We want a laser-guided robot vacuum and mop with a dock that empties it. It's for people with pets and hard floors or low carpet who don't want to think about cleaning more than once a month. Plan on 100,000 a year. It has to get under furniture, so 105 mm tall at most, and no more than 370 mm across, bristles aside. The dock stands in a hallway: keep it within 230 wide, 200 deep and 280 high, without its lead. Robot and dock together should stay under 5.5 kg.

The robot needs 5,000 Pa of suction, 0.3 kg of dust and water on board, at least 0.25 m/s, and half an hour at full suction. It must feel furniture from ahead or from the side, stay off stairs, and stop when someone picks it up. The laser has to be class 1, because children will look into it. Owners must be able to empty it and clear hair from the main brush without tools. The dock runs on 230 V with 800 W of suction, takes our usual mains lead with the C13 plug, and stores about 2 litres of dust.

We're a plastics moulder with an appliance assembly line. Our moulds open straight and can have side slides, but we don't run collapsing cores or unscrewing moulds. Assembly is by hand, with screwdrivers and small presses, so nothing should need fine adjustment on the line. Motors, batteries and populated boards we buy or have made.

---

## What the floor and the dock ask for

I allow 2.8 kg for the robot, 3.1 kg with its load, and 2.1 kg for the dock. Low carpet resists with about a tenth of the weight, 3 N, and the main brush drags with about 2.6 N. Each wheel then needs 5.6 N × 33 mm / 2 = 0.09 N m.

The payload sits about 105 mm behind the wheels, so a full tank tries to lift the nose. In the dock, a blocked bag puts the suction motor's full 20 kPa across the housing. Hair will get everywhere.

## Where things go

| Choice | Taken | Rejected | Why it loses |
|---|---|---|---|
| Drive axle | on the body's diameter | 60 mm further back | the nose would sweep 448 mm across in a turn, not 328 |
| Laser's view | turret, 18 mm above the top plate | slit round the whole body | the whole top, 312 mm across, would stand on thin posts and take every knock and lift |
| Emptying | port in the robot's rear | ramp that empties it through the brush's mouth | reaching under to that mouth makes the dock about 310 mm deep; the limit is 200 |
| Main brush | floats 1 mm down, 4 mm up | fixed height | 4 mm of pile would bury most of its 5.5 mm fins |

The tank fills the rear, with dust between two water chambers. The battery and main board lie in front. Two steel blocks of 0.17 kg flank the caster. The centre of mass is estimated at 22 mm ahead of the axle when empty. Full, it is (2.8 × 22 − 0.3 × 105) / 3.1 = 10 mm ahead. Without the blocks it would fall behind the axle. The wet mop must still be weighed and added.

## Wheels that keep their grip

Each wheel hangs on an arm with 27 mm of drop. Its spring pulls with about 8 N, 43.5 mm above the pivot, which gives 8 × 43.5 / 54 = 6 N at the tyre. That is less than the 11 N the wheel carries with the tank empty, or 14 N with it full, so on a flat floor the arm rests on its stop.

The gear case lies outboard and its nose reaches into the hub. The inner bush therefore sits 2 mm from the tyre's middle and carries 14 × 12 / 10 = 17 N, or 1 MPa on 4 × 4 mm. The same overlap makes a labyrinth against hair.

## Torque needed and torque given

| Axis | Needs | Drive gives |
|---|---|---|
| Wheel | 0.09 N m | 0.11 rated, 0.5 peak; 56:1, 92 rpm |
| Main brush | about 0.05 N m | 0.05 rated, 0.24 peak; 7.5:1, 1,270 rpm |
| Side brush | about 0.02 N m | 0.025 rated, 0.1 peak; 25:1, 200 rpm |
| Laser head | about 0.002 N m | 0.002 rated, 0.008 peak; belt, 330 rpm |

A tyre slips at about 0.8 × 14 N × 33 mm = 0.37 N m, before its motor stalls. At 0.5 N m the last mesh carries 0.5 / 0.0161 = 31 N. That is 31 / (3.4 × 0.7 × 0.25) = 52 MPa at the tooth root, close to what acetal stands, so a jammed wheel is still to be tested. The main brush and laser head have nothing in hand at rated torque, so their needs must be measured before the motors are fixed.

## Moving 5,000 Pa through a moving joint

The fan's 48 mm impeller at 32,000 rpm has a tip speed of 80 m/s. Since 1.2 × 80² = 7,700 Pa, it needs a pressure coefficient of 0.65.

Air passes from the brush through a silicone bellows, because the brush housing moves and the tank doesn't. It goes on through bin, mesh, sponge and pleated filter to the fan. Foam gaskets, cut 2 mm thick, seal the joints where the tank slides in.

## A head that turns without wires

The head runs on a 6803 bearing. Two coils 0.4 mm apart feed it, and its readings come down the hollow axis as light. The turret's roof stands on three posts, each hiding about 10 degrees from the laser and another 10 from its camera; the robot's own turning fills those gaps in the map.

## Touch, edges and being lifted

The bumper floats on four tabs with fan-shaped openings and gives way up to 55 degrees either side of straight back. Two sprung levers centre it and work the switches.

The front drop sensors look down 36 mm ahead of the caster's contact. Braking from 0.32 m/s at 0.3 g takes 17 mm, which leaves 19 mm, or 0.06 s, to react. Just after reversing the caster still points forward, which leaves only 22 − 17 = 5 mm, so the robot must set off slowly. Two more sensors look down 48 mm behind the axle, just outboard of the wheels and 20 mm ahead of the mop; without them nothing would see a stair in reverse. The controller keeps the reverse to 0.1 m/s and brakes it at 0.05 g, which takes 10 mm and leaves 48 − 10 = 38 mm, or 0.38 s, to react. It brakes no harder because a full tank leaves the centre of mass only 10 mm ahead of the axle. A wheel at full drop trips a microswitch that stops the drives.

## The dock as a vacuum vessel

The bag lies above the motor in a bin with its own floor, so the joint between the housings carries no suction. Seals at the lid, the motor and the duct keep outside air out. Ribs stiffen the bin's floor and the lid, and the lid's rib ends prop the bin's front and side walls. Their stress and sag at 20 kPa have yet to be worked out. A shroud leads the motor's air and brush dust straight to the vents, away from the supply. Sprung bronze leaves charge the robot, and fixed guards stop it before they are overbent.

## Materials and processes

At 100,000 a year moulds pay for nearly every shape. Most walls get about 0.6 degrees of draft, and faces where steel shuts on steel about 3.5.

| Pieces | Material | Process |
|---|---|---|
| Chassis, tank, housings, ducts | ABS | injection moulded |
| Dock base, bin, motor shroud | ABS V0, near mains | injection moulded |
| Shell, bumper, turret cap | PC-ABS, for knocks | injection moulded |
| Top plate, windows, fascia | PC | injection moulded |
| Gear cases | PA6-GF30; ABS for the side brush's cover | injection moulded |
| Gears, levers, caster roller | acetal | injection moulded |
| Tyres | TPE | injection moulded |
| Brush sleeve, bellows, mounts, flaps | silicone, EPDM | pressed |
| Gaskets, filters, mop cloth | foam, felt, fabric | die cut |
| Axles, pivot pins | C10C steel | headed, plated |
| Contacts and pads | phosphor bronze, brass | stamped, plated |
| Brush tube; balance blocks | aluminium; steel | sawn |
| Springs | stainless steel | coiled |

Motors, fan, battery, range finder, pump, filter, bag, supply and bearings are bought.

## Leads, hoses and plugs

With everything stalled the robot draws 10.7 A, against 15 A peak from the pack and two 8 A blades per pole. The pack plugs itself in as it enters its bay. Six sprung pins join the tank, so it pulls out without a lead. Leads to the shell have loops, so it can be held up while they are plugged. Two short elbow hoses serve the mop's pump.

## Building it and cleaning it

Wheel, brush, laser and tank units are built aside. The wheel motors are bought with their sensor boards soldered on, which may raise their price but spares your line the soldering. The chassis takes the caster and wheels from below, then both brush drives, fan, bumper strip, weights and main board from above, and the tank from behind. The shell follows with its laser and keys, then the bumper, and from below the battery, both brushes and the guard.

The owner presses a latch and pulls the tank back. The brush guard unclips by hand, and the caster's roller snaps out. The side brush has one screw.

## Check against the brief

| Target | Verdict |
|---|---|
| Robot 105 high, 370 across | met: 93 and 328 |
| Dock 230 × 200 × 280 | met: 208 × 178 × 251, lid shut, measured over the free charging contacts |
| 5.5 kg together | 4.9 estimated; to be weighed |
| 5,000 Pa | not shown: the fan is rated at just 5,000, so any leak leaves less and a stronger one is needed; losses to be tested |
| 0.3 kg on board | just room by estimate: 0.25 litres of water, and 0.15 litres of dust, which would have to weigh 50 g; to be filled and weighed; balance holds on the level by estimate, without the mop; slopes and filling to be tested |
| 0.25 m/s | 0.32 at rated motor speed; to be tested on carpet |
| 30 min at full suction | 46 Wh / about 60 W = 46 min; to be tested |
| Feels furniture | ahead and aside by layout; force to be tested. An edge 75 to 93 mm up strikes the turret unfelt, so that needs a switch |
| Stairs | sensors ahead and behind; to be tested both ways. Before release the gentle braking from a slow reverse must be tested with a full tank and the wet mop on, because the robot could tip back and fall on someone below |
| Stops when lifted | switches fitted; to be tested |
| Class 1 laser | met by the bought module's rating |
| Emptying and hair without tools | met for tank and main brush |
| 230 V, 800 W, C13 lead | met: C14 inlet, 800 W motor |
| About 2 litres | met: 2-litre bag |
| Care once a month | missed for mopping: the dock neither refills the water nor washes the cloth. Must it, or may owners do so? Dust: 2 litres / 30 = 67 ml a day; to be tested with pets |
| 100,000 a year, straight moulds with slides, hand assembly | moulds met: no collapsing or unscrewing cores; no fine adjustment, as gears, belt and switches have fixed seats; assembly missed in part, as the tank and the dock's duct also need a plastics welder, and many pieces are glued. Before release the welding and gluing must be settled: can your line take them on? |

Weak spots still open:
- The open dock lid reaches 35 mm behind the dock, so a dock against a wall must be pulled out to change the bag. Will that do, or should the lid lift off?
- Some short boss and lug roots have no radius; they need one before the moulds are cut.
- Brush jams are found only from motor current, whose limits must be set by trial.

design.py (build123d, millimetres) builds the pieces and their assembly, and ends with product, the parts list, where each made piece names the folder of its shop programs. Its other words: bodies: what moves as one, the first standing still; joins: how the copies of a body hold; joints: a tree, each at 0 in the pose drawn; after: joints that move first; loose: taken away before the rest moves; stops: copies that meet at the end of a range; couples: gears, screws, belts and cables; followers: pushed along until they touch; springs: their two ends; cables: drawn only; order: each copy with the way it comes from, and how far; show: about six seconds of the product at work; beside: lies by the product; bends: pressed aside as the other moves; limbs: a latch, tab or flap that bends as part of its piece; yearly: how many are made in a year; spec: the ratings, loads, sizes and flows of such a product; drives: what moves each axis; tools: tool points with their payload. Part 1 of 5:

FILE: design.py
"""Laser-guided robot vacuum and mop with a self-emptying dock. The robot faces -y; its left is +x."""

import math
from functools import cache

from build123d import *


def polar(r, degrees, centre=(0, 0)):
    return centre[0] + r * math.cos(math.radians(degrees)), centre[1] + r * math.sin(math.radians(degrees))


def bearing_of(a, b):
    return math.degrees(math.atan2(b[1] - a[1], b[0] - a[0]))


def swung(point, centre, degrees):
    return polar(math.dist(point, centre), bearing_of(centre, point) + degrees, centre)


def between(a, ra, b, rb, side):
    """The point ra from a and rb from b, to the left (1) or right (-1) of the line from a to b."""
    d = math.dist(a, b)
    return polar(ra, bearing_of(a, b) + side * math.degrees(math.acos((ra * ra + d * d - rb * rb) / (2 * ra * d))), a)


def pair(*points):
    """Each point on the left, and then on the right."""
    return [(side * x, *rest) for side in SIDES for x, *rest in points]


def centres(stage):
    module, pinion, wheel = stage
    return module * (pinion + wheel) / 2


SIDES = (1, -1)  # left, right
DRAFT, SHUT_OFF = 0.6, 3.5  # degrees, on a wall and where steel shuts on steel
SKIN, SOLE_T, INNER, WALL = 2.5, 2.8, 2.2, 2  # walls of shell and bumper, of the floor, of housings, and of covers
ROOT_R = 0.6  # at the root of a rib or boss
GATE_R, GATE_TRACK = 5, (3, 0.4)  # where a gear is gated, and the width and depth of the groove that the vestige runs in
SHELL_GATE, GATE_RELIEF, GATE_FLAT = (0, 4), (9, 0.6), 0.25  # the shell's sprue, the top plate's relief over it, and how far a cover's gated edge stands back
PRESS, PLAY, GLUE = 0.04, 0.15, 0.1  # on the diameter: interference under a knurl or bush, and play of a running and of a glued fit
FOAM, FOAM_GAP = 2, 1.35  # a gasket as cut, and as squeezed
SCREW, SMALL_SCREW = 2.6, 2.2  # thread-forming
PIN, GEAR_PIN, GEAR_PIN_SEAT = 4, 2, 1.98  # knurls stand 0.1 proud of a pin or shaft and are not drawn
PIN_TIP, AXLE_STEP, PIVOT_STEP = 3.6, 24, 16  # a pin steps down, so far from its head, to a tip whose knurl passes the bores that the shank runs in
PEG = 2.1  # pressed into a microswitch's 2 mm holes
STRETCH = 0.975  # bore of a rubber sleeve, to its seat
TOOTH_SHIFT, BACKLASH = 0.3, 0.16  # in modules
PINION_PRESS = 0.02  # under the knurl of a motor's shaft, whose flat takes the torque

# Body
HEIGHT, DECK, FLOOR, SEAM = 93, 72, 9, 21.5
CEILING = DECK - SKIN
SHELL_R, LEAN = 160, 0.075  # at the seam; the walls lean in by this much a millimetre
NOSE_R, SKIRT_Z, STEP_Y = 146.5, 62, 1.5  # the shell behind the bumper
CHASSIS_R, CHASSIS_NOSE_R, CHASSIS_STEP_Y, NOSE_WALL_Z = 161.5, 145.5, 23, 55
FLAT_R, RIM_SLOPE, RAMP_Y, RAMP_SLOPE = 124, 0.24, -92, 0.11
DISH, DISH_R, DISH_Z = (93, -85), 18, 15
WELLS, WELL_Z = [*pair((63, -111), (110, 103)), (87, -11.8), (-73, -18)], 44
PLATE_W, PLATE_L, PLATE_SIDE_R, PLATE_CORNER_R, PLATE_Z = 195, 287, 450, 55, 75
PLATE_PEGS, PLATE_HOLE, PLATE_FLOAT = pair((70, -75), (80, 10), (55, 100)), 3, 1.6  # the front pair locates the plate, in a hole and a slot; the others float
KEYS, KEY_L, KEY_W, KEY_PITCH = (0, -121), 37, 16, 19
KEY_BOARD_Z, KEY_SCREWS, KEY_SWITCH_H = 62, pair((26, KEYS[1])), 5  # tact switches TL3305B, with the 5 mm stem
GRILLE_Y, GRILLE_Z, GRILLE_PITCH, GRILLE_HOLE, GRILLE_ROWS = 53, 46, 3.6, 2, 10
PADS, PAD_L, PAD_W, PAD_Z, PAD_T = pair((40.5, -115)), 20, 14, 11, 0.38
NOSE_SEAM, SIDE_HOLES, MOP_POCKET = (55, -104), pair((140, 7)), (101, 112, 76, 101)
WEIGHT, WEIGHT_SIZE, WEIGHT_Z = (42.8, -119.5), (28.575, 33, 23.812), 23.3  # a steel block on each side of the caster keeps the nose down with a full tank
WEIGHT_SCREWS, WEIGHT_HOLE = [(37, -109), (46, -121)], 3
DROP_SEATS = [(0, -145.4, 0), (140.5, -35, 76), (-140.5, -35, -76)]  # x, y, degrees from the nose
DROP_L, DROP_W, DROP_Z = 11, 5, 17
REAR_DROP = (136, 48)  # a drop sensor behind each wheel, ahead of the mop
FLOOR_GRID, GRID_TOP = [(64, 2, (46, -36)), (64, 2, (46, -55)), (64, 2, (46, -76)), (57, 2, (46.5, -96)), (2, 71, (48, -61.5)), (2, 71, (22, -61.5)), (2, 44, (74, -88))], 43  # width, length, middle
CORNER_R = 0.9  # inside hoods, bays, ducts and crossing ribs
FLOOR_RIBS = [(19, 2, (-69, -36), 43), (2, 40, (-132, 57), 40), (31, 2, (-107.5, 94), 40),
              *[(*size, (side * x, y), 28) for side in SIDES for size, x, y in (((64, 1.8), 120, 36.5), ((1.8, 40), 66, -22))]]  # width, length, middle, top

# Bumper
BUMPER_R, BUMPER_TOP, BUMPER_END_Y, BUMPER_FLANGE_R, BUMPER_TRAVEL = 161.3, 73, -3.5, 151.2, 4
STRIP_R, STRIP_INNER_R, STRIP_NOTCH_R, STRIP_Z, STRIP_TOP, STRIP_END_Y = 164, 150, 154.4, 16, 21, 14
STRIP_SCREWS, STRIP_SEAT_Z = pair(*[polar(156, a - 90) for a in (10, 30, 55, 84)]), 19.3
BUMPER_BOSS_Z = 29
TABS, TAB_PIN, TAB_FAN = pair((33, -135), (118, -77.5)), 5, 55  # the bumper gives way in any direction up to TAB_FAN degrees from straight back
WINDOW_W, WINDOW_H, WINDOW_R, WINDOW_Z = 51, 27, 7, 48.5
SIDE_WINDOW_W, SIDE_WINDOW_H, SIDE_WINDOW_Y = 11, 24, -54  # on the right
EYE_BOARD_Y, EYE_SCREWS, EYE_Z = -148, pair((32, WINDOW_Z)), WINDOW_Z + 5
LEVER, LEVER_Z, LEVER_T, LEVER_TAIL, LEVER_TRIP = (78, -112), 57, 4, 17, 12
LEVER_HEEL_W, LEVER_FREE = 3, 0.25  # the heel that rests on the shell's front boss, and the gap at the arm's tip, which the pivot's play takes up
LEVER_POST, LEVER_SWITCH = (108, LEVER[1] + LEVER_TAIL), (67.6, LEVER[1] + LEVER_TRIP)
SWITCH_T, SWITCH_PITCH, SWITCH_PLUNGER_X, SWITCH_TIP = 5.8, 6.5, -1.5, 7.3
SWITCH_STROKE, SWITCH_PRESSED = 2.2, 1.4  # it switches at 0.5

# Drive wheels; points are (y, z)
WHEEL_D, WHEEL_W, WHEEL_X, RIM_D, TREAD_BLOCKS, AXLE_L = 66, 20, 96, 58, 18, 33.5
AXLE = (0, WHEEL_D / 2)
ARM_PIVOT, ARM_DROP, WHEEL_MOTOR = (-54, 22), 28, (-50, 41)
WHEEL_STAGES = [(0.5, 12, 46), (0.6, 12, 46), (0.7, 12, 46)]  # module, pinion, wheel
GEAR_A = polar(centres(WHEEL_STAGES[0]), -25, WHEEL_MOTOR)
GEAR_B = between(GEAR_A, centres(WHEEL_STAGES[1]), AXLE, centres(WHEEL_STAGES[2]), -1)
CASE_X, CASE_W, CASE_SPLIT, CASE_WALL, CASE_NOSE = 118.5, 13, 8, 1.5, 12.5
CASE_SCREWS, AXLE_GEAR_RECESS = [(-27, 49.8), (-42.5, 19.5), (14.5, 48)], 1.4
HOOD_Z, HOOD_TOP = 54.2, 55.9
FINGER_ANGLE, FINGER_L, FINGER_W = 100, 45, 4.4
EAR_T, ARM_SPRING_POST, ARM_SPRING_Z, ARM_SPRING_D = 2.4, 20, 65.5, 5
ARM_SPRING_X = CASE_X + CASE_SPLIT - EAR_T / 2
FINGER_NOSE = (-39.8, HOOD_TOP + SWITCH_T / 2)  # with the wheel down
DROP_SWITCH = (126.7, FINGER_NOSE[0] + 1.5 + SWITCH_TIP - SWITCH_PRESSED)
COVER_SCREWS, SUNK_Z = [(73.5, -61), (87, -21.5)], 13

# Caster
CASTER, CASTER_D, CASTER_TRAIL, CASTER_DOME_Z, CASTER_ROOF, CASTER_BOSS_Z = (0, -116), 48, 7, 14.5, 34, 47
CASTER_WHEEL_D, CASTER_WHEEL_W, CASTER_AXLE_L, PIVOT_L = 20, 22, 28, 24
CASTER_THROAT = 1.9  # what the axle clicks through

# Main roller; points are (y, z)
ROLLER, ROLLER_D, ROLLER_L, SLEEVE_D, TUBE_D, FINS, FIN_TWIST = (30, 19), 38, 132, 27, 22.225, 6, 55
TROUGH_R, TROUGH_Z, TROUGH_ENDS = 20.3, 14, (-73, 68.4)
FLOAT_PIVOT, FLOAT_ARM_X, FLOAT_SCREWS = (-14, 20), 28, pair((40, -14))
FLOAT_DROP, FLOAT = 1.3, 5.2  # as drawn the fins touch the floor; its weight presses them 1 mm, and it rises 4 mm
GUARD_W, GUARD_Y, GUARD_MOUTH, GUARD_LOW = 168, (2, 59.5), (135, 11, 49), 3
SOLE = (GUARD_Y[0] - 3, 26, 60)  # where its ramp begins and ends, and the radius there
LATCH_X, LATCH_LEDGE_Z, LATCH_RAMP, VELVET_X, VELVET_W = 46, 19, 0.7, 77, 5
ROLLER_STAGES = [(0.8, 14, 42), (0.7, 12, 30)]
ROLLER_GEAR = polar(centres(ROLLER_STAGES[1]), 130, ROLLER)
ROLLER_MOTOR = polar(centres(ROLLER_STAGES[0]), 130, ROLLER_GEAR)
GEARBOX_X, GEARBOX_W, GEARBOX_SCREWS, GEARBOX_COVER_SCREW = 70, 12.2, [(42, 40.5), (3, 18.5)], (19.5, 54.5)
DRIVE_BEARING, DRIVE_BOSS, IDLE_PIN_Z = (12, 18, 4), 21, ROLLER_L / 2 + 6.1  # bearing 6701, sealed; the head of the idle end's pin
SQUARE, MOUTH_W, MOUTH_Z, HOOD_Y, MOUTH_Y = 6, 54, (36.5, 46.5), 42, 46.5
FRAME_Y, FRAME_T, FRAME_W, FRAME_Z = 59.5, 1.5, 35, (30.5, 53.5)  # the frame behind the bellows, half its width
FOLDS_Y, FOLD, SPIGOT, BEAD, BEADS_Y = (48, 56), 4, 1.5, 0.7, ((44.2, 45.4), (56.5, 57.7))  # the bellows, and the beads that its cuffs catch behind

# Side brush
BRUSH, BRUSH_R, BRUSH_HUB_D, BRUSH_ANGLE, BRUSH_SEAT_D = (-95, -89), 75, 24, 262, 22
TUFT_ROOT, BRUSH_ARM_TOP = (18.5, 6.3), ((27, 7.2), (22, 7.8), (18, 10.4))  # radius, height
TUFT_T, TUFT_SLANT, TUFT_BEND = 1.2, 14, 80
BRUSH_HUB_TOP = DISH_Z - 1.8  # leaves room for its gate's vestige under the gear's shoulder
BRUSH_STAGE = (0.4, 12, 60)  # twice
BRUSH_GEAR = polar(centres(BRUSH_STAGE), -15, BRUSH)
BRUSH_MOTOR = polar(centres(BRUSH_STAGE), 130, BRUSH_GEAR)
BRUSH_SCREWS, BRUSH_BOSS_Z, BRUSH_BOX_Z = [(-88.3, -108.5), (-74.6, -75.2)], 20, (DISH_Z + WALL, 18.6, 28.5)

# Laser
TURRET, TURRET_D, TURRET_RING_D, TURRET_BORE, TURRET_SLIT = (0, -66), 65, 70, 66, (77, 86)
LASER_Z, LASER_BEARING_Z, BELT_Z, HEAD_Z, HEAD_D, HEAD_TOP = 62.3, 64, 66.2, 72, 58, 89.5
LASER_MOTOR_AT, BELT_CENTRES, BELT_D, PULLEYS = 48, 45, 1.5, (52, 9.5)
LASER_MOTOR = polar(BELT_CENTRES, LASER_MOTOR_AT)
LASER_SCREWS = [polar(41, LASER_MOTOR_AT + a) for a in (62, 140, -140, -62)]
HEAD_SCREWS, OPTICS_SCREWS, LENS_X, LENS_Z = pair((18, 14)), pair((9, 8)), 12, 81.5
LASER_BOARD_Z, LASER_BOARD_SCREWS, COIL_LEAD = 56.3, pair((17.5, 0)), (5, 0)
LASER_SOCKETS, HEAD_SOCKET, OPTICS_PINS = {"main": (-10, 27), "motor": (8, 27)}, (0, 15.5), (0, -7.5)
LIGHT_GATE_AT, ENCODER_R, ENCODER_TEETH = LASER_MOTOR_AT + 180, 21, 15

# Battery, boards, fan
BAY, BATTERY_Z = (-58.5, 13, -77.5, -28.5), 46.5
BLADES, BLADE_PITCH, BLADE_Z = (-20, -72.5), 3.96, 44  # the pack plugs itself in as it goes up into its bay
BLADE_PINS = [(BLADES[0] + BLADE_PITCH * k, BLADES[1]) for k in range(-2, 3)]
HATCH, HATCH_SCREWS = (-67, 15, -88, -17), [(-38, -83), (7, -83), (-53, -23), (3, -23)]
BOARD, BOARD_Z, BOARD_T, BOARD_SCREWS = ((57, -130), (57, -88), (73, -88), (73, -48)), 50.5, 1.6, pair((42, -96), (68.5, -55))  # its left half
EXHAUST_AT, EXHAUST_ARC, EXHAUST_FOAM = 20.3, 26, (35, 3)  # behind the whole grille
FAN, FAN_D, FAN_Z, FAN_SEAT_Z, FAN_TOP = (103, 69), 56, 32.3, 29.8, 55
IMPELLER_D, FAN_RPM = 48, 32000
DUCT_Z, DUCT_TOP, DUCT_REAR_Y, AIR_PORT = 57.5, CEILING - FOAM_GAP, 61.15, (44, 59, 66)
DUCT_SCREWS, DUCT_EAR_Z = [(-29, 46), (30, 27), (103, 93)], 62
SPEAKER, SPEAKER_Z = (-113, 62), 22
SOCKETS = {  # on the main board: x, y, degrees
    "tank": (-53, -52.5, 0), "laser": (-34, -52, 0), "roller": (41, -53, 0), "fan": (56.5, -53, 0), "left wheel": (69, -75, 90), "right wheel": (-69, -75, 90),
    "speaker": (-53, -84, 90), "brush": (-53, -93, 90), "right bump": (-53, -102, 90), "right drop": (-53, -120, 90), "eye": (-44, -108.5, 90), "front drop": (-44.5, -122.5, 90),
    "left bump": (53, -99, 90), "left drop": (53, -110, 90), "pads": (61, -63, 90), "keys": (44.5, -116, 90)}
KEY_SOCKET, EYE_SOCKETS = (33.5, KEYS[1]), [(-9, 43), (-22.5, 43)]
POGO, POGO_PITCH = (-60, 61), 18  # x, z

# Tank
TANK_Y, TANK_W, TANK_WAIST, TANK_FLARE_Y, TANK_FLOOR, TANK_WING_Z, TANK_ROOF, TANK_TOP = 62, 91.4, 71.2, 102, 10, 27.6, 54, 68
BIN_W, BIN_REAR_Y = 48, 143  # half the width and the rear of the lid's seat
PORT_W, PORT_Z, PORT_SEAT_Y = 38, (24, 45), 146
LID_PIVOT, LID_Z, FLANGE_Z, TANK_LID_OPENS = (65, 64.5), TANK_ROOF + FOAM_GAP, 57, 104
FILTER, FILTER_Z, FILTER_R = (-36, 36, 78, 130), (45, 60), 0.7
FILTER_RESTS, REST_L, REST_T = (82, 104, 126), 2.8, 1.2  # ribs up the bin's sides, which carry the filter's frame against the dock's suction
TANK_SCREWS, TANK_BOSS_Z = pair((70.5, 108), (31, 148.6), (76, 127)), 62
FILLER, FILLER_D = (60, 82), 12
VENT, VENT_D, VENT_TOP = (-64, 135), 5, TANK_ROOF + 3  # lets the air out of the right water chamber
LID_CATCH, REAR_EYE_X = (106, 57.5), 20.5
LID_CATCH_D, LID_CATCH_H, LID_CATCH_RAMP, LID_CATCH_EDGE = 3.6, 0.85, 30, 1.05  # the last from a catch's centre up to the edge that holds it
LID_TAB_Y, LID_TAB, LID_TAB_WELL = 124, (5, 12, 1.6), (17, 18)  # reach, width and thickness of the tab that lifts the lid, and reach and width of the finger's well
PUMP, PUMP_PITCH, PUMP_PORT_Z, PIPE_D, PIPE_L, PIPE_Z = (-60, 108), 7, 8, 4, 44, (14.4, 13.2)
FEED_PIPE, SUCTION_PIPE = (PUMP[0] + PUMP_PITCH / 2, 79), (PUMP[0] - PUMP_PITCH / 2, 70)
CHANNEL, OUTLETS = (64, 79, 6), [(-62, 1.6), (0, 1.2), (62, 1.6)]
SOLE_LINES, SOLE_DIMPLES, SOLE_STAR, LIP_BOSSES = (64, 94, 106), pair((44, 110)), (-80, 81), pair((30, 142.5))  # under the tank
REAR_PAD_X, REAR_PAD_W, REAR_PAD_Z = 50, 7, 58
TANK_LATCH_W, TANK_LATCH_Y, TANK_LATCH_Z, TANK_LATCH_TRAVEL, LATCH_FLOOR = 26, 146, 53, 2.5, 46.8
BARB_T, BARB_TOP, LATCH_SPRING_Y = 3.4, CEILING + 0.9, TANK_LATCH_Y + 4.4  # the latch lies against the catch and its guide's front wall, so that the gaskets cannot push the tank back
MOP_W, MOP_L, MOP_T, MOP_HOOKS, MOP_BARB_Z, MOP_AT = 280, 90, 3, pair((104, 84)), 15.8, (-70, 275)  # taken off the robot

# Dock
DOCK_W, DOCK_FRONT, DOCK_FACE, DOCK_BACK, DOCK_RADII = 103, 154, 168, 314, (34, 16)  # half its width
DOCK_FOOT, DOCK_BAND, DOCK_SEAM, DOCK_RIM, DOCK_TOP, DOCK_WALL, DOCK_DRAFT = 2, 106, 127, 243, 251, 3, 0.55
BIN_SOLE, DOCK_RIB, DOCK_RIB_Z, DOCK_RIB_PITCH = DOCK_SEAM + 0.3, 1.8, 8, 25  # ribs bear the motor's 20 kPa
DOCK_FEET, DOCK_SCREWS = pair((78, 190), (60, 296)), [(96.5, 202), (-96.5, 202), (86, 296), (-80, 296)]
VENT_Y, VENT_Z, VENT_PITCH, VENT_COLUMNS, VENT_ROWS = 212, 32, (3.8, 8), 21, 7
FASCIA_W, FASCIA_Z, WEDGE, LIGHT_Z = 162, (50, 104), (36, 78, 76), 116
CONTACT_GUARD = 13.5  # the guards stand so far out, and stop the robot while the contacts are still elastic
DOCK_BOARD_SCREWS, DOCK_BOARD_GAP, CONTACT_SCREW_Z, CONTACT_W, CONTACT_T, CONTACT_TAIL = pair((30, 68), (30, 93)), 20.5, 97, 6, 0.46, 4
CONTACT_SEAT, CONTACT_LEAN, CONTACT_FREE = 7, 5, 4.5  # the leaf's seat behind the fascia's face, its lean with the robot docked, and how much further it is bent
DOCK_SOCKETS = {"supply": (-18, 110), "contacts": (-18, 71), "bag": (-30, 115), "motor": (32, 113)}  # x, z
BEACON_Z, BEACON_MASK = 64.6, (23.2, 8)  # half the width, and the height
RISER, RISER_W, RISER_T, CHIMNEY_Z = (-70, 197), 34, 30, 200
BAG_X, BAG_Z, BAG_BORE, BAG_LEAD, HOLDER_Z = RISER[0] + 20, 214, 25, (-46, 220), 176
COLLAR_X, COLLAR_W, COLLAR_T, COLLAR_Z = BAG_X + 1.65, 50, 2.3, BAG_Z - 24
DOCK_MOTOR, DOCK_MOTOR_Z, NOZZLE_LIP = (35, 255), (12, 121), 0.55
SHROUD_R, SHROUD_Z, SHROUD_SCREWS = 43, (10.5, DOCK_MOTOR_Z[1] - 34 - FOAM_GAP), [polar(49, a, DOCK_MOTOR) for a in (70, 170, 290)]
OUTLET_X, OUTLET_W, OUTLET_SILL, MOTOR_LEADS = 94.6, 66, 27, (77, 3.6)  # the shroud's outlet; height and pitch of the leads
SUPPLY, SUPPLY_Z, SUPPLY_PITCH, INLET = (-58, 252), 12, (44.5, 69.9), (-35, 70)
HINGE, HINGE_X, HINGE_PLAY, KNUCKLE_R, LID_OPENS = (DOCK_BACK + 5.4, 238.8), (23, 53, 65), 0.5, 4, 100  # x: where the lid's knuckle begins and ends, and the bin's ends


def shell_r(z):
    return SHELL_R - LEAN * (z - SEAM)


def bumper_r(z):
    return BUMPER_R - LEAN * (z - SEAM)


REAR_PAD_AT = math.degrees(math.asin(REAR_PAD_X / shell_r(REAR_PAD_Z)))
LEVER_ARM = math.sqrt((bumper_r(LEVER_Z + LEVER_T) - SKIN - 3 - LEVER_FREE) ** 2 - LEVER[1] ** 2) - LEVER[0]
ARM_SPRING_Y = ARM_PIVOT[0] + (ARM_SPRING_Z - ARM_PIVOT[1] - 2) / math.tan(math.radians(FINGER_ANGLE)) + FINGER_W / 2 + 0.1
SPRINGS = {  # outside diameter, wire, fitted length; coils, free length, ends. Each is drawn as a tube without its hooks
    "Wheel spring": (ARM_SPRING_D, 0.6, ARM_SPRING_POST - ARM_SPRING_Y, 58, 45, "hooks"),
    "Lever spring": (4, 0.4, LEVER_POST[0] - LEVER[0] - 1.6, 36, 22, "hooks"),
    "Latch spring": (7, 0.5, TANK_LATCH_Z - LATCH_FLOOR, 3, 10, "closed")}
MOTORS = {  # can diameter and length, boss diameter and height, screw pitch and thread, shaft diameter and length
    "Wheel motor": (24.4, 30.8, 6.4, 1.4, 17, 3, 2, 4.5),
    "Roller motor": (27.7, 37.8, 10, 2, 16, 2.5, 2.3, 10.3),
    "Brush motor": (23.8, 26.9, 8, 1.4, 16, 2, 2, 6.4),
    "Laser motor": (24.4, 12.3, 6, 1.2, 17, 2, 2, 7.6)}


# ---------------------------------------------------------------- sketches and features

def rect(x0, x1, y0, y1, r=0):
    with BuildSketch() as s:
        with Locations(((x0 + x1) / 2, (y0 + y1) / 2)):
            RectangleRounded(abs(x1 - x0), abs(y1 - y0), r) if r else Rectangle(abs(x1 - x0), abs(y1 - y0))
    return s.sketch


def tile(w, h, r=0, at=((0, 0),)):
    """Rectangles about their middles; a third number turns one."""
    with BuildSketch() as s:
        with Locations(*[Location((x, y), turn[0] if turn else 0) for x, y, *turn in at]):
            RectangleRounded(w, h, r) if r else Rectangle(w, h)
    return s.sketch


def disc(d, *at):
    with BuildSketch() as s:
        with Locations(*(at or [(0, 0)])):
            Circle(d / 2)
    return s.sketch


def poly(*corners):
    """A polygon; a corner's third number rounds it."""
    with BuildSketch() as s:
        Polygon(*[c[:2] for c in corners], align=None)
        for x, y, r in (c for c in corners if len(c) > 2):
            fillet(s.vertices().sort_by_distance((x, y, 0))[0], r)
    return s.sketch


def belt(*circles):
    """The outline that a belt takes round circles (x, y, r), anticlockwise."""
    ring = list(zip(circles, circles[1:] + circles[:1]))
    normals = [bearing_of(a, b) - math.degrees(math.acos((a[2] - b[2]) / math.dist(a[:2], b[:2]))) for a, b in ring]
    with BuildSketch() as s:
        with BuildLine():
            for (a, b), normal, onward in zip(ring, normals, normals[1:] + normals[:1]):
                Line(polar(a[2], normal, a), polar(b[2], normal, b))
                ThreePointArc(*[polar(b[2], normal + f * ((onward - normal) % 360), b) for f in (0, 0.5, 1)])
        make_face()
    return s.sketch


def slot(a, b, w):
    return belt((*a, w / 2), (*b, w / 2))


def oval(w, h, at=(0, 0)):
    with BuildSketch() as s:
        with Locations(at):
            SlotOverall(max(w, h), min(w, h), rotation=90 * (h > w))
    return s.sketch


def grown(sketch, amount):
    with BuildSketch() as s:
        add(sketch)
        if amount:
            offset(amount=amount)
    return s.sketch


def rounded(sketch, r):
    with BuildSketch() as s:
        add(sketch)
        fillet(s.vertices(), r)
    return s.sketch


def flatted(d):
    """The section of a motor shaft with its flat."""
    return disc(d) & rect(-d, 0.34 * d, -d, d)


def teeth(module, count, shift):
    """Involute teeth of 20 degrees, one of them on +x."""
    pitch, pressure = module * count / 2, math.radians(20)
    base, tip, root = pitch * math.cos(pressure), pitch + module * (1 + shift), pitch - module * (1.25 - shift)
    involute = lambda a: math.tan(a) - a
    half = (math.pi / 2 + 2 * shift * math.tan(pressure) - BACKLASH / 2) / count + involute(pressure)
    low = max(base, root)
    flank = [(r, math.degrees(half - involute(math.acos(base / r)))) for r in (low, (low + tip) / 2, tip)]
    edges = []
    for k in range(count):
        at, step = 360 * k / count, 360 / count
        rise, fall = [polar(r, at - a) for r, a in flank], [polar(r, at + a) for r, a in reversed(flank)]
        gap = [fall[-1], polar(low, at + step - flank[0][1])]
        if low > root:
            gap[1:1] = polar(root, at + flank[0][1]), polar(root, at + step - flank[0][1])
        edges += [Edge.make_three_point_arc(*rise), Edge.make_line(rise[-1], fall[0]), Edge.make_three_point_arc(*fall)]
        edges += [Edge.make_line(a, b) for a, b in zip(gap, gap[1:])]
    return Face(Wire(edges))


def pinion_teeth(stage):
    return teeth(stage[0], stage[1], TOOTH_SHIFT)


def wheel_teeth(stage):
    return teeth(stage[0], stage[2], -TOOTH_SHIFT)


def prism(sketch, z0, z1, draft=DRAFT):
    """The sketch at z0, narrowing by the draft on its way to z1."""
    way = Vector(0, 0, math.copysign(1, z1 - z0))
    solids = extrude(Pos(0, 0, z0) * sketch, abs(z1 - z0), dir=way, mode=Mode.PRIVATE).solids()
    if draft:
        solids = [s.draft(s.faces() - s.faces().filter_by(Plane.XY), Plane((0, 0, z0), z_dir=way), draft) for s in solids]
    return Part(solids)


def lying(shape, z):
    return shape.edges().filter_by_position(Axis.Z, z - 0.01, z + 0.01)


def blunt(shape, r, z):
    """The shape with its edges at that height rounded."""
    return Part([s.fillet(r, lying(s, z)) for s in shape.solids()])


def footed(features, z, r):
    """Features that stand on a floor at z, with a fillet round their roots, and the floor's top layer."""
    return blunt(box(-500, 500, -500, 500, z - 2, z) + features, r, z)


def tub(sketch, z0, z1, r, draft=DRAFT):
    """A prism whose end at z1 is rounded: a room with a fillet round its floor, or the wall about such a room."""
    return blunt(prism(sketch, z0, z1, draft), r, z1)


def across(sketch, x0, x1, draft=0):
    """A side view (y, z), drawn out from x0 to x1."""
    return Plane.YZ.location * prism(sketch, x0, x1, draft)


def along(sketch, y0, y1, draft=0):
    """A front view (x, z), drawn out from y0 to y1."""
    return Plane.XZ.location * prism(sketch, -y0, -y1, draft)


def turned(*profile, at=(0, 0)):
    """A profile (r, z), revolved; its seam lies at the rear."""
    return Pos(*at) * Rot(0, 0, 90) * revolve(Plane.XZ.location * poly(*profile), Axis.Z, mode=Mode.PRIVATE)


def box(x0, x1, y0, y1, z0, z1):
    return prism(rect(x0, x1, y0, y1), z0, z1, 0)


def pad(sketch, z0, z1, draft=DRAFT):
    add(prism(sketch, z0, z1, draft))


def pocket(sketch, z0, z1, draft=DRAFT):
    add(prism(sketch, z0, z1, draft), mode=Mode.SUBTRACT)


def take(*solids):
    add(list(solids), mode=Mode.SUBTRACT)


def keep(solid):
    add(solid, mode=Mode.INTERSECT)


def both(*solids):
    return [*solids, *[s.mirror(Plane.YZ) for s in solids]]


def pilots(spots, z, depth, d=SCREW):
    """Cored holes for thread-forming screws, from z; a negative depth runs down."""
    return prism(disc(0.79 * d, *spots), z, z + depth, 0.55)


def posts_of(sketch, z0, z1):
    """Ribs that have the sketch's size at their free end, z1."""
    return prism(grown(sketch, abs(z1 - z0) * math.tan(math.radians(DRAFT))), z0, z1)


def posts(spots, z0, z1, d=5.6):
    """Bosses that are d across at their free end, z1."""
    return prism(disc(d + 2 * abs(z1 - z0) * math.tan(math.radians(DRAFT)), *spots), z0, z1)


def rooted(spot, z0, z1, d=5.6):
    """A boss with a fillet round its root, at z0."""
    r, under = d / 2 + abs(z1 - z0) * math.tan(math.radians(DRAFT)), z0 + math.copysign(0.3, z0 - z1)
    return turned((0, under), (r + 1, under), (r + 1, z0), (r, z0, ROOT_R), (d / 2, z1), (0, z1), at=spot)


def pin_seat(mouth, end):
    """A cored hole for a knurled pin: a lead-in, and a straight grip."""
    r, grip = (PIN - PRESS) / 2, end + math.copysign(2 * PIN, mouth - end)
    return turned((0, mouth), (r + 0.5, mouth), (r, grip), (r, end), (0, end))


def tip_seat(mouth, end):
    """A cored hole for a pivot pin, measured from its head: a lead-in, a drafted pilot for the shank, and a straight grip for the knurled tip."""
    r, grip = PIN / 2 + 0.01, (PIN_TIP - PRESS) / 2
    wide = r + (PIVOT_STEP - mouth) * math.tan(math.radians(DRAFT))
    return turned((0, -mouth), (wide + 0.3, -mouth), (wide, -mouth - 0.6), (r, 0.1 - PIVOT_STEP), (grip, -0.4 - PIVOT_STEP), (grip, 0.6 - PIVOT_L), (grip - 0.2, -end), (0, -end))


def cone(r, z0, z1):
    """A drum that leans like the robot's walls; r(z) gives its radius."""
    return turned((0, z0), (r(z0), z0), (r(z1), z1), (0, z1))


def gasket(outline, t=FOAM):
    with BuildPart() as foam:
        pad(outline, 0, t, 0)
    return foam.part


def switch_pegs(place):
    return place * prism(disc(PEG, *pair((SWITCH_PITCH / 2, 0))), -0.5, 3, 0)


# Microswitches lie with a broad side on z = 0 and the plunger toward +y
def drop_switch_at(side):
    return Pos(side * DROP_SWITCH[0], DROP_SWITCH[1], HOOD_TOP + SWITCH_T * (side > 0)) * (Rot(180, 0, 0) if side > 0 else Rot(0, 0, 180))


def lever_switch_at(side):
    return Pos(side * LEVER_SWITCH[0], LEVER_SWITCH[1] + side * SWITCH_PLUNGER_X, LEVER_Z + (LEVER_T - SWITCH_T) / 2) * Rot(0, 0, -90 * side)


# ---------------------------------------------------------------- chassis and its covers

@cache
def skin(lift):
    """All that lies above the underside, raised by lift: flat, with a sloping rim, a ramp at the nose and two dishes."""
    z, far = FLOOR + lift, 270
    with BuildPart() as above:
        add(turned((0, z), (FLAT_R, z), (far, z + (far - FLAT_R) * RIM_SLOPE), (far, 100), (0, 100)))
        take(across(poly((RAMP_Y, z), (-far, z + (far + RAMP_Y) * RAMP_SLOPE), (-far, 0), (RAMP_Y, 0)), -far, far))
        take(*both(turned((0, 0), (DISH_R + 1.5 * (DISH_Z + lift), 0), (DISH_R, DISH_Z + lift), (0, DISH_Z + lift), at=DISH)))
    return above.part


def hatch_outline(short=0):
    x0, x1, y0, y1 = HATCH
    return poly((x0, y1, 3), (x0, y0 + 19, 14), (x0 + 21.5, y0, 14), (x1 - short, y0, 3), (x1 - short, y1, 3))


def wheel_cover_outline(short=0):
    inboard = 68.5 + short
    return poly((inboard, -73, 10), (126, -73, 3), (134, -57), (CASE_X, -57), (CASE_X, -36.8), (93.7, -36.8), (93.7, -16.5, 2), (81.5, -16.5, 3), (80, -27, 3), (inboard, -33, 4))


def wheel_room(more=0):
    """The room in the left hood: an arch over the wheel, and a low gallery for the gear case and the motor."""
    r, x0, x1 = WHEEL_D / 2 + 1.6 + more, WHEEL_X - 2 - more, CASE_X + more
    arch = across(belt((0, AXLE[1], r), (0, -60, r + 1.4)), x0, x1) & prism(rect(x0, x1, -60, 60), FLOOR - 1, DECK)
    gallery = poly((79, -65.6, 3), (133, -65.6, 1.5), (133, 24.2, 2), (110, 24.2, 3), (110, -26, 3), (79, -26, 3))
    crown = arch.edges().filter_by(lambda edge: edge.geom_type != GeomType.LINE and (edge @ 0.5).Z > AXLE[1])
    return [arch.fillet(CORNER_R + more, crown), tub(grown(gallery, more), FLOOR - 1, HOOD_Z + more, CORNER_R + more)]


def tank_plan(more):
    """The tank above its wings: narrow beside the fan, and flaring to the rear."""
    w, waist = TANK_W + more, TANK_WAIST + more
    flare = TANK_FLARE_Y - 0.41 * more
    half = [(waist, TANK_Y - more, 3.5 + more), (waist, flare), (w, flare + w - waist), (w, 175)]
    return poly(*half, *[(-x, *rest) for x, *rest in reversed(half)])


def tank_room(more):
    wings = rect(-TANK_W - more, TANK_W + more, TANK_Y - more, 175, 3.5 + more)
    return [prism(tank_plan(more), FLOOR - 1, TANK_ROOF + 2), tub(wings, FLOOR - 1, TANK_WING_Z + more - 0.2, more + 0.3)]


@cache
def tank_bay():
    """The outside of the walls that the tank hangs on."""
    with BuildPart() as bay:
        add(tank_room(0.6 + INNER))
        keep(cone(lambda z: shell_r(z) - SKIN - 0.4, 0, TANK_ROOF - 0.1))
    return bay.part


def sunk_seats(spots):
    """What a cover's counterbored screw bosses take out of the chassis."""
    return [prism(disc(8.4, *spots), FLOOR - 1, SUNK_Z), pilots(spots, SUNK_Z, 8)]


def frame_rail():
    """The slot down which the left wing of the bellows' frame slides"""
    x, low = FRAME_W + 0.2, FRAME_Z[0] - 1.5
    outline = rect(x, x + 5.4, FRAME_Y - 3.7, FRAME_Y + 0.6)
    return [prism(outline - rect(x - 1, x + 3.6, FRAME_Y - 1.85, FRAME_Y + 1), low, TANK_ROOF - 0.1), prism(outline, low, FRAME_Z[0])]


def mop_pocket():
    return prism(rect(*MOP_POCKET, 2), FLOOR - 1, 20) - skin(1)


def drop_seats(length, width, r=0):
    """Long seats at the nose and the sides, and one for a single sensor behind each wheel."""
    return tile(2 * DROP_L + length, DROP_W + width, r, DROP_SEATS) + tile(DROP_L + length, DROP_W + width, r, pair((*REAR_DROP, 90)))


def mop_slots():
    return prism(tile(4.6, 13.6, 1.3, MOP_HOOKS), FLOOR, FLOOR + 8, SHUT_OFF)


def bay_mouth():
    """The opening behind the guard, under the bay's front wall."""
    w, front = GUARD_W / 2 + 1.8, TANK_Y - 0.6 - INNER - 0.8
    return prism(rect(-w, w, front, TANK_Y + 2), FLOOR - 1, 24, SHUT_OFF)


def cover_recess():
    into_arch = rect(WHEEL_X - 4, WHEEL_X, -34, -16.2)
    return prism(grown(wheel_cover_outline(), 0.3) + into_arch, FLOOR - 1, 25) - skin(WALL + 0.15)

def make_chassis():
    plan = disc(2 * CHASSIS_NOSE_R) + (disc(2 * CHASSIS_R) & rect(-200, 200, CHASSIS_STEP_Y, 200))
    inside = disc(2 * (CHASSIS_NOSE_R - INNER)) + (disc(2 * (CHASSIS_R - 3)) & rect(-200, 200, CHASSIS_STEP_Y + INNER, 200))
    sunk, bay, socket = HATCH_SCREWS + pair(*COVER_SCREWS), rect(*BAY, 3), disc(CASTER_D + 2, CASTER)
    frames, saddle_y = tile(30, 25, 5, PADS), FLOAT_PIVOT[0]
    with BuildPart() as chassis:
        pad(plan, FLOOR, NOSE_WALL_Z)
        take(prism(inside, NOSE_WALL_Z, FLOOR) & skin(SOLE_T), box(-200, 200, -60, 200, SEAM, DECK), prism(rect(-58.5, 58.5, -160, -120), DECK, WEIGHT_Z - 0.5))
        take(prism(disc(34, *TABS), NOSE_WALL_Z + 1, STRIP_TOP - 2.4), prism(disc(44, *pair((-BRUSH[0] + 4, BRUSH[1] - 6))), NOSE_WALL_Z + 1, STRIP_TOP - 2.4))
        # Floor raised over the hatch and the wheel covers
        add([prism(grown(hatch_outline(), INNER), FLOOR, SUNK_Z), *both(prism(grown(wheel_cover_outline(), 1.5), FLOOR, 25) - skin(2 * WALL))])
        add(footed([*both(*wheel_room(HOOD_TOP - HOOD_Z)), tank_bay()], FLOOR + SOLE_T, CORNER_R))
        add([footed(tub(grown(bay, INNER), FLOOR, BATTERY_Z + 1.6, CORNER_R + 1.6), SUNK_Z, CORNER_R) & prism(grown(hatch_outline(), 1.6), FLOOR, DECK, 0),
             tub(grown(socket, INNER), FLOOR, CASTER_ROOF + INNER, CORNER_R + INNER)])
        # Ribs, posts, wells and seats
        add(footed(prism(rounded(Sketch() + [tile(w, h, at=[at]) for w, h, at in FLOOR_GRID], CORNER_R), FLOOR, GRID_TOP), FLOOR + SOLE_T, CORNER_R))
        add(footed([prism(tile(w, h, at=[at]), FLOOR, top) for w, h, at, top in FLOOR_RIBS], FLOOR + SOLE_T, CORNER_R))
        add([posts(WELLS, FLOOR, WELL_Z + WALL, 8.8), prism(slot(WELLS[4], (WHEEL_X - 2, WELLS[4][1]), 4.6), FLOOR, WELL_Z + WALL),
             posts([CASTER], CASTER_ROOF, CASTER_BOSS_Z, 8), posts(sunk, FLOOR, SUNK_Z + 1.5, 10.6), posts(sunk, SUNK_Z, SUNK_Z + 9.4),
             *both(prism(slot(COVER_SCREWS[1], (COVER_SCREWS[1][0], -26), 6), SUNK_Z, SUNK_Z + 9.5)),
             *[prism(slot((x, y), (x, sum(BAY[2:]) / 2), 4.4), SUNK_Z, SUNK_Z + 9.4) for x, y in HATCH_SCREWS],
             posts(BOARD_SCREWS, FLOOR, BOARD_Z), posts(BOARD_SCREWS[2:3], FLOOR, 41, 11.8), posts(BRUSH_SCREWS, FLOOR, BRUSH_BOX_Z[0], 6),
             posts(TABS, FLOOR, STRIP_TOP - WALL - 0.1, 8.6), posts(TABS, STRIP_Z, STRIP_TOP + 0.2, TAB_PIN), posts(FLOAT_SCREWS, FLOOR, FLOAT_PIVOT[1] + 2.6, 5),
             prism(drop_seats(2.8, 2.6, 1), FLOOR, DROP_Z + 9), prism(disc(55.2, FAN) - rect(0, GUARD_W / 2 + 3, 0, TANK_Y - 2), FLOOR, FAN_SEAT_Z + 5), posts([SPEAKER], FLOOR, SPEAKER_Z + 2, 31),
             *both(prism(rect(FLOAT_ARM_X + 4.3, FLOAT_ARM_X + 7.3, saddle_y - 4.8, saddle_y + 4.8), FLOOR, FLOAT_PIVOT[1] + 2.6), prism(rect(FLOAT_ARM_X - 1, FLOAT_ARM_X + 6, -28, -6), FLOOR, SUNK_Z),
                   prism(rect(FLOAT_ARM_X, FLOAT_ARM_X + 4, -2.5, 0), FLOOR, TROUGH_Z + saddle_y * math.tan(math.radians(FLOAT_DROP))), prism(tile(4, 4, 1, [(ARM_SPRING_X, ARM_SPRING_POST + 2)]), HOOD_Z, ARM_SPRING_Z - 0.3),
                   prism(disc(3, (ARM_SPRING_X, ARM_SPRING_POST + 2)), HOOD_TOP, CEILING - 0.3))])  # the wheel spring hooks round this pin
        add([switch_pegs(Pos(side * DROP_SWITCH[0], DROP_SWITCH[1], HOOD_TOP)) for side in SIDES])
        take(prism(disc(52, FAN), FAN_SEAT_Z + 5, FAN_SEAT_Z), prism(disc(48.6, FAN) - rect(0, TANK_W + 0.6 + INNER, TANK_Y - 0.6 - INNER, 200, 6), FAN_SEAT_Z, FLOOR) & skin(SOLE_T),
             prism(disc(28.2, SPEAKER), SPEAKER_Z + 2, SPEAKER_Z), prism(disc(25.6, SPEAKER), SPEAKER_Z, FLOOR) & skin(SOLE_T))
        keep(skin(0))
        # Level seats for the charging pads
        pad(frames, PAD_Z + 4, PAD_Z)
        take(prism(grown(frames, -0.05), FLOOR - 1, PAD_Z, 0), prism(tile(25, 22, 3.5, PADS), PAD_Z + 6, PAD_Z + WALL),
             prism(tile(1.4, PAD_W + 0.4, at=[(x + s * (PAD_L / 2 - PAD_T + 0.4), y) for x, y in PADS for s in SIDES]), PAD_Z - 1, PAD_Z + 3, 0))
        add(posts(pair(*WEIGHT_SCREWS), PAD_Z + 1, WEIGHT_Z))
        # Rooms that open downward
        take(*both(*wheel_room()), *tank_room(0.6), tub(bay, FLOOR - 1, BATTERY_Z, CORNER_R), tub(socket, FLOOR - 1, CASTER_ROOF, CORNER_R))
        take(prism(grown(hatch_outline(), 0.25), FLOOR - 1, FLOOR + WALL, 0), *both(cover_recess()))
        take(prism(rect(-GUARD_W / 2 - 1, GUARD_W / 2 + 1, GUARD_Y[0] - 1, TANK_Y + 2, 1), FLOOR - 1, 24), bay_mouth(), box(-FRAME_W - 0.2, FRAME_W + 0.2, FRAME_Y - 2, TANK_Y + 2, 20, DECK))
        add(both(*frame_rail()))
        add(both(prism(rect(CASE_X + 2, CASE_X + 11, -1.5, 1.5), HOOD_Z + 0.5, AXLE[1] + 19.35)))  # what the gear case bears on
        finger_stop = ARM_PIVOT[0] + (HOOD_TOP - ARM_PIVOT[1]) * math.tan(math.radians(ARM_DROP + 90 - FINGER_ANGLE)) + FINGER_W / 2 / math.cos(math.radians(ARM_DROP + 90 - FINGER_ANGLE))
        take(*sunk_seats(sunk), prism(disc(6.4, *WELLS), FLOOR - 1, WELL_Z), prism(disc(2.9, *WELLS), WELL_Z, WELL_Z + WALL, 0), prism(disc(9.4, BOARD_SCREWS[2]), FLOOR - 1, 39),
             prism(disc(PIN + PLAY, CASTER), CASTER_ROOF - 1, CASTER_BOSS_Z, 0), prism(disc(BRUSH_SEAT_D, *pair((-BRUSH[0], BRUSH[1]))), DISH_Z - 3, DISH_Z + 3, 0),
             prism(disc(BRUSH_SEAT_D + 3, (-BRUSH[0], BRUSH[1])), DISH_Z + WALL, DISH_Z + 5, 0),
             pilots(BOARD_SCREWS, BOARD_Z, -8), pilots(pair(*WEIGHT_SCREWS), WEIGHT_Z, -8), pilots(TABS, STRIP_TOP + 0.2, -6.6, SMALL_SCREW), pilots(FLOAT_SCREWS, FLOAT_PIVOT[1] + 2.6, -7.5, SMALL_SCREW),
             prism(brush_box_outline(1.8) + disc(8.4, *BRUSH_SCREWS), BRUSH_BOX_Z[0], BRUSH_BOX_Z[0] + 2.5, 0),
             prism(drop_seats(0.45, 0.42), WINDOW_Z - 13.5, DROP_Z), prism(drop_seats(-2, -1.2, 1.5), FLOOR, DROP_Z, 0),
             mop_slots(), prism(tile(24, 8.6, 1, [BLADES]), BATTERY_Z - 1, BATTERY_Z + 3, 0),
             *both(box(CASE_X - 0.3, CASE_X + CASE_SPLIT + 0.5, -64.9, finger_stop, HOOD_Z - 1, HOOD_TOP + 1), prism(disc(9, (85.5, -46)), HOOD_Z - 1, HOOD_TOP + 1, 0),
                   across(belt((*FLOAT_PIVOT, 2.58), (saddle_y, 30, 2.8)), FLOAT_ARM_X + 4, 37.4)))
        add(prism(disc(5, *BRUSH_SCREWS), BRUSH_BOX_Z[0], BRUSH_BOSS_Z, 0))  # they locate the side brush's gearbox
        take(pilots(BRUSH_SCREWS, BRUSH_BOSS_Z, -5.8, SMALL_SCREW))
        # Seams beside the pads, the mop's pockets and a hole outside each wheel
        take(*both(prism(rect(NOSE_SEAM[0] + 0.7, NOSE_SEAM[0] + 1.5, -150, NOSE_SEAM[1]), FLOOR - 1, 20, 0) - skin(0.35), mop_pocket()),
             prism(disc(4, *SIDE_HOLES), FLOOR, 18))
    return chassis.part


def sunk_bosses(spots):
    add(posts(spots, FLOOR + 1, SUNK_Z, 8))
    take(prism(disc(5.5, *spots), FLOOR - 1, SUNK_Z - 1.6), prism(disc(2.9, *spots), FLOOR, SUNK_Z, 0))


def make_battery_hatch():
    with BuildPart() as hatch:
        pad(hatch_outline(GATE_FLAT), FLOOR + WALL, FLOOR, 0)
        pocket(rect(BAY[0], BAY[1], BAY[2], BAY[3], 1), FLOOR, FLOOR + 0.3, 0)  # recess for the rating label
        sunk_bosses(HATCH_SCREWS)
    return hatch.part


def lug_cores():
    y, z = ARM_PIVOT
    return Pos(CASE_X + CASE_W - 1.2, y, z) * Rot(0, 90, 0) * tip_seat(CASE_W - 1.2, CASE_W + 12.3), across(rect(y - 2.6, y + 2.6, FLOOR + 2.6, z - 3.8), CASE_X, CASE_X - 11.2, DRAFT)


def make_left_wheel_cover():
    y, z = ARM_PIVOT
    with BuildPart() as cover:
        add((prism(wheel_cover_outline(GATE_FLAT), FLOOR, 25, 0) & skin(0)) - skin(WALL))
        lug = across(belt((y, z, 4.2), (y, 0, 4.6)), 100, 120) & prism(rect(CASE_X - 13.5, CASE_X - 0.1, -70, -40), FLOOR, 30)
        add(lug & skin(1))  # carries the pivot pin
        take(*lug_cores())
        sunk_bosses(COVER_SCREWS)
    return cover.part


def make_right_wheel_cover():
    return mirror(make_left_wheel_cover(), Plane.YZ)


def make_blank_cap():
    with BuildPart() as cap:
        pad(disc(BRUSH_SEAT_D - 0.1), 0, WALL, 0)
        pad(disc(BRUSH_SEAT_D + 2), WALL, WALL + 1.2, 0)
        pocket(disc(BRUSH_SEAT_D - 3), WALL + 1.2, 1.6, 0)
    return cap.part


def make_weight():
    """The left one, about its middle."""
    w, length, h = WEIGHT_SIZE
    with BuildPart() as weight:
        Box(w, length, h)
        with Locations(*[(x - WEIGHT[0], y - WEIGHT[1]) for x, y in WEIGHT_SCREWS]):
            Hole(WEIGHT_HOLE / 2)
    return weight.part


def clip_bends():
    """Angle, inside radius and leg of a contact's two legs, which close behind the wall that they straddle."""
    return 100, PAD_T, 5


def strip_profile(start, heading, t, *moves):
    """The section of a bent strip, t thick, to the left of a path: lengths, and bends as (degrees, inside radius)."""
    right, left, at = [], [], start
    with BuildSketch() as s:
        for move in moves:
            if isinstance(move, tuple):
                turn, r = move
                arm = r + t if turn > 0 else -r
                centre = polar(arm, heading + 90, at)
                right = [swung(at, centre, f * turn) for f in (0, 0.5, 1)]
                left = [swung(polar(t, heading + 90, at), centre, f * turn) for f in (0, 0.5, 1)]
                heading += turn
            else:
                right = [at, polar(move, heading, at)]
                left = [polar(t, heading + 90, p) for p in right]
            with BuildLine():
                for side in (right, left):
                    ThreePointArc(*side) if len(side) == 3 else Line(*side)
                Line(right[0], left[0])
                Line(right[-1], left[-1])
            make_face()
            at = right[-1]
    return s.sketch


def contact_clip(width):
    angle, r, leg = clip_bends()
    with BuildPart() as clip:
        add(along(strip_profile((0, 0), 0, PAD_T, PAD_L / 2 - r - PAD_T, (angle, r), leg), -width / 2, width / 2))
        mirror(about=Plane.YZ)
    return clip.part


def make_charging_pad():
    return contact_clip(PAD_W)


def make_rear_pad():
    return contact_clip(REAR_PAD_W)


# ---------------------------------------------------------------- shell, top plate, turret cap, keys

@cache
def shell_body(wall, low=SEAM):
    """The shell's outside, or with a wall its inside: full in the rear half, set back behind the bumper."""
    top = DECK - wall
    with BuildPart() as body:
        add(turned((0, low), (shell_r(low) - wall, low), (shell_r(top) - wall, top, 5 - wall), (0, top)))
        keep(prism(poly(*[(x, y + wall) for x, y in ((-170, STEP_Y), (-153, STEP_Y), (-144, STEP_Y - 9), (144, STEP_Y - 9), (153, STEP_Y), (170, STEP_Y))], (170, 170), (-170, 170)), low, DECK + 1))
        add(turned((0, low), (NOSE_R - wall + 0.012 * (top - low), low), (NOSE_R - wall, top, 2.9 - wall), (0, top)))
    return body.part


def nose_opening():
    """What the shell leaves open behind the bumper, under its skirt."""
    return prism(rect(-170, 170, -170, STEP_Y - 0.3), SEAM - 1, SKIRT_Z, SHUT_OFF)


def grille_pins(side):
    """The sunk panel and the holes of the exhaust grille on the left, or of the speaker's on the right."""
    columns = 18 if side > 0 else 8
    spots = [(c, r) for c in range(columns) for r in range(GRILLE_ROWS) if 0 < c < columns - 1 or 0 < r < GRILLE_ROWS - 1]
    holes = [(GRILLE_Y + (c - (columns - 1) / 2) * GRILLE_PITCH, GRILLE_Z + (r - (GRILLE_ROWS - 1) / 2) * GRILLE_PITCH) for c, r in spots]
    panel = across(tile((columns + 1) * GRILLE_PITCH, (GRILLE_ROWS + 1) * GRILLE_PITCH, 7, [(GRILLE_Y, GRILLE_Z)]), side * 125, side * 166)
    return panel - cone(lambda z: shell_r(z) - 0.4, SEAM, DECK) + across(disc(GRILLE_HOLE, *holes), side * 125, side * 166)


def laser_spots(spots):
    return [(TURRET[0] + x, TURRET[1] + y) for x, y in spots]


def make_shell():
    levers, pogo = pair(LEVER), [(POGO[0] + s * POGO_PITCH / 2, TANK_Y - 7) for s in SIDES]
    switch_top, hooks = LEVER_Z + (LEVER_T + SWITCH_T) / 2, pair((LEVER_POST[0] + 2, LEVER_POST[1]))
    catch = TANK_LATCH_Y + BARB_T
    with BuildPart() as shell:
        add(shell_body(0))
        take(shell_body(SKIN, SEAM - 1))
        take(nose_opening())
        pocket(rect(-TANK_W - 0.7, TANK_W + 0.7, 100, 170), SEAM - 1, TANK_TOP + 0.4)
        # Ribs and bosses under the deck
        add([prism(tile(176, 1.5, at=[(0, y) for y in (-6, 14)]), CEILING, CEILING - 4), prism(tile(1.5, 156, at=pair((56, -50))), CEILING, CEILING - 4.2),
             prism(tile(1.5, 112, at=pair((88, -28))), CEILING, CEILING - 4.2)])
        pad(tile(2, 50, 0.5, pair((BIN_W - 10, BIN_REAR_Y - 25))), CEILING, TANK_TOP + 0.15, 0)  # they hold the tank's lid on its seal
        add([posts(WELLS, CEILING, WELL_Z + WALL), posts(laser_spots(LASER_SCREWS), CEILING, LASER_Z + 0.05), posts(KEY_SCREWS, CEILING, KEY_BOARD_Z, 5),
             posts(DUCT_SCREWS, CEILING, DUCT_EAR_Z), posts(pogo, CEILING, POGO[1] + 2, 5), posts(levers, CEILING, LEVER_Z + LEVER_T + 0.1, 8), posts(levers, CEILING, LEVER_Z - 0.1, TAB_PIN),
             prism(tile(4, 4, 1, hooks), CEILING, LEVER_Z + LEVER_T / 2 + 0.3), prism(disc(2.6, *hooks), CEILING, LEVER_Z - 1),
             prism(rect(-12, 12, catch, catch + 2.1), CEILING, TANK_TOP + 0.3, 0)])
        pocket(rect(-10, 10, TANK_LATCH_Y - 0.5, catch), CEILING, BARB_TOP + 0.2, 0)  # the tank's barb rises into it
        for side in SIDES:
            seat = lever_switch_at(side) * Pos(0, 0, SWITCH_T)
            add([seat * prism(rect(-5.5, 5.5, -1.3, 1.3), CEILING - switch_top, 0), switch_pegs(seat * Rot(0, 180, 0))])
        take(pilots(WELLS, WELL_Z + WALL, 14), pilots(laser_spots(LASER_SCREWS), LASER_Z, 8), pilots(KEY_SCREWS, KEY_BOARD_Z, 7, SMALL_SCREW), pilots(DUCT_SCREWS, DUCT_EAR_Z, 8),
             pilots(pogo, POGO[1] + 2, 6.5, SMALL_SCREW), pilots(levers, LEVER_Z - 0.1, 10, SMALL_SCREW))
        pocket(disc(TURRET_RING_D + 0.5, TURRET) + oval(KEY_L + 0.4, KEY_W + 0.4, KEYS), CEILING, DECK, 0)
        pocket(disc(PLATE_HOLE, PLATE_PEGS[0]) + oval(PLATE_HOLE + PLATE_FLOAT, PLATE_HOLE, PLATE_PEGS[1]) + disc(PLATE_HOLE + PLATE_FLOAT, *PLATE_PEGS[2:]), CEILING, DECK, 0)
        take(*[grille_pins(side) for side in SIDES])
    return shell.part


def make_top_plate():
    flank = PLATE_SIDE_R - PLATE_W / 2
    outline = rounded(disc(PLATE_L) & disc(2 * PLATE_SIDE_R, (flank, 0)) & Rot(0, 0, 180) * disc(2 * PLATE_SIDE_R, (flank, 0)), PLATE_CORNER_R)
    with BuildPart() as plate:
        pad(outline, DECK, PLATE_Z, 0)
        chamfer(plate.edges().group_by(Axis.Z)[-1], 2.2)
        pad(disc(PLATE_HOLE - GLUE, *PLATE_PEGS), DECK, CEILING - 0.5, 0)
        pocket(disc(GATE_RELIEF[0], SHELL_GATE), DECK, DECK + GATE_RELIEF[1], 60)
        pocket(disc(TURRET_RING_D + 0.8, TURRET) + oval(KEY_L + 0.4, KEY_W + 0.4, KEYS), DECK, PLATE_Z, 0)
    return plate.part


def turret_slit():
    """The cone between the ring's bore and the cap's rim, which the laser looks through."""
    low, high = TURRET_SLIT
    return cone(lambda z: (TURRET_BORE + (TURRET_D - TURRET_BORE) * (z - low) / (high - low)) / 2, low - 1, high)


def make_turret_cap():
    r, ring, bore, (low, high) = TURRET_D / 2, TURRET_RING_D / 2, TURRET_BORE / 2, TURRET_SLIT
    with BuildPart() as cap:
        add(turned((bore + 0.15, CEILING - 1.6), (ring + 2, CEILING - 1.6), (ring + 2, CEILING), (ring, CEILING), (ring - 0.1, low - 1), (ring - 1, low), (bore, low)))
        add(turned((0, HEIGHT), (r - 2.6, HEIGHT), (r - 2.4, HEIGHT - 0.4), (r - 2, HEIGHT - 0.4), (r - 1.8, HEIGHT), (r - 0.15, HEIGHT, 1.2), (r, high), (r - 1.7, high), (r - 1.8, HEIGHT - INNER, 0.9), (0, HEIGHT - INNER)))
        post = across(poly((-r + 1.5, low - 1), (-ring + 0.6, low - 1), (-ring + 1.2, low), (-r + 0.1, high + 1), (-r + 1.7, high + 1)), -3, 3)
        width = rect(-2.4, 2.4, -40, -20)
        post = (post & prism(width, low - 1, high + 1)) - turret_slit() + (post & turret_slit() & prism(width, high + 1, low - 1))  # drafted each way from the shut-off
        add([Rot(0, 0, 120 * k) * post for k in range(3)])
        for spot in LASER_SCREWS:  # clamped between the deck and the laser's base
            pad(slot(spot, polar(ring + 2.5, bearing_of((0, 0), spot)), 8.8) - disc(TURRET_BORE + 1), CEILING - 1.6, CEILING, 0)
        pad(disc(8.8, *LASER_SCREWS), CEILING - 1.6, LASER_Z)
        pocket(disc(6.1, *LASER_SCREWS), CEILING, LASER_Z)
    return cap.part


def make_key_pad():
    keys = pair((KEY_PITCH / 2, 0))
    with BuildPart() as keypad:
        pad(oval(KEY_L, KEY_W), CEILING, PLATE_Z)
        pad(oval(KEY_L + 4, KEY_W + 3), CEILING, KEY_BOARD_Z)
        take(prism(oval(KEY_L - 2, KEY_W - 2), KEY_BOARD_Z, PLATE_Z - 1.6), prism(oval(KEY_L + 1, KEY_W), KEY_BOARD_Z, CEILING - 1.4))
        pad(disc(3.6, *keys), PLATE_Z - 1, KEY_BOARD_Z + KEY_SWITCH_H + 0.3)
    return keypad.part


def board(outline, screws, d):
    with BuildPart() as bare:
        pad(outline - disc(d, *screws), 0, BOARD_T, 0)
    return bare.part


def make_main_board():
    return board(poly(*BOARD, *[(-x, y) for x, y in reversed(BOARD)]) - disc(1.7, *BLADE_PINS), BOARD_SCREWS, 2.9)


def make_key_board():
    return board(rect(-38, 38, KEYS[1] - 9.5, KEYS[1] + 8.5, 2), KEY_SCREWS, 2.4)


def make_eye_board():
    return board(rect(-37, 37, WINDOW_Z - 10, WINDOW_Z + 10, 2), EYE_SCREWS, 2.4)


def make_laser_board():
    return board(poly((-22, -23, 2), (22, -23, 2), (22, 18, 1), (15, 18, 1), (15, 31, 2), (-22, 31, 2)), LASER_BOARD_SCREWS, 2.4)


def make_head_board():
    return board(rect(-13, 13, -11, 19, 2), OPTICS_SCREWS, 2.4)


# ---------------------------------------------------------------- bumper

def window_outline(more=0):
    return tile(WINDOW_W + 2 * more, WINDOW_H + 2 * more, WINDOW_R + more, [(0, WINDOW_Z)])


def side_window_outline(more=0):
    """As seen from the right."""
    return oval(SIDE_WINDOW_W + 2 * more, SIDE_WINDOW_H + 2 * more, (-SIDE_WINDOW_Y, WINDOW_Z))


def bumper_drum(depth):
    return cone(lambda z: bumper_r(z) - depth, STRIP_Z, BUMPER_TOP)
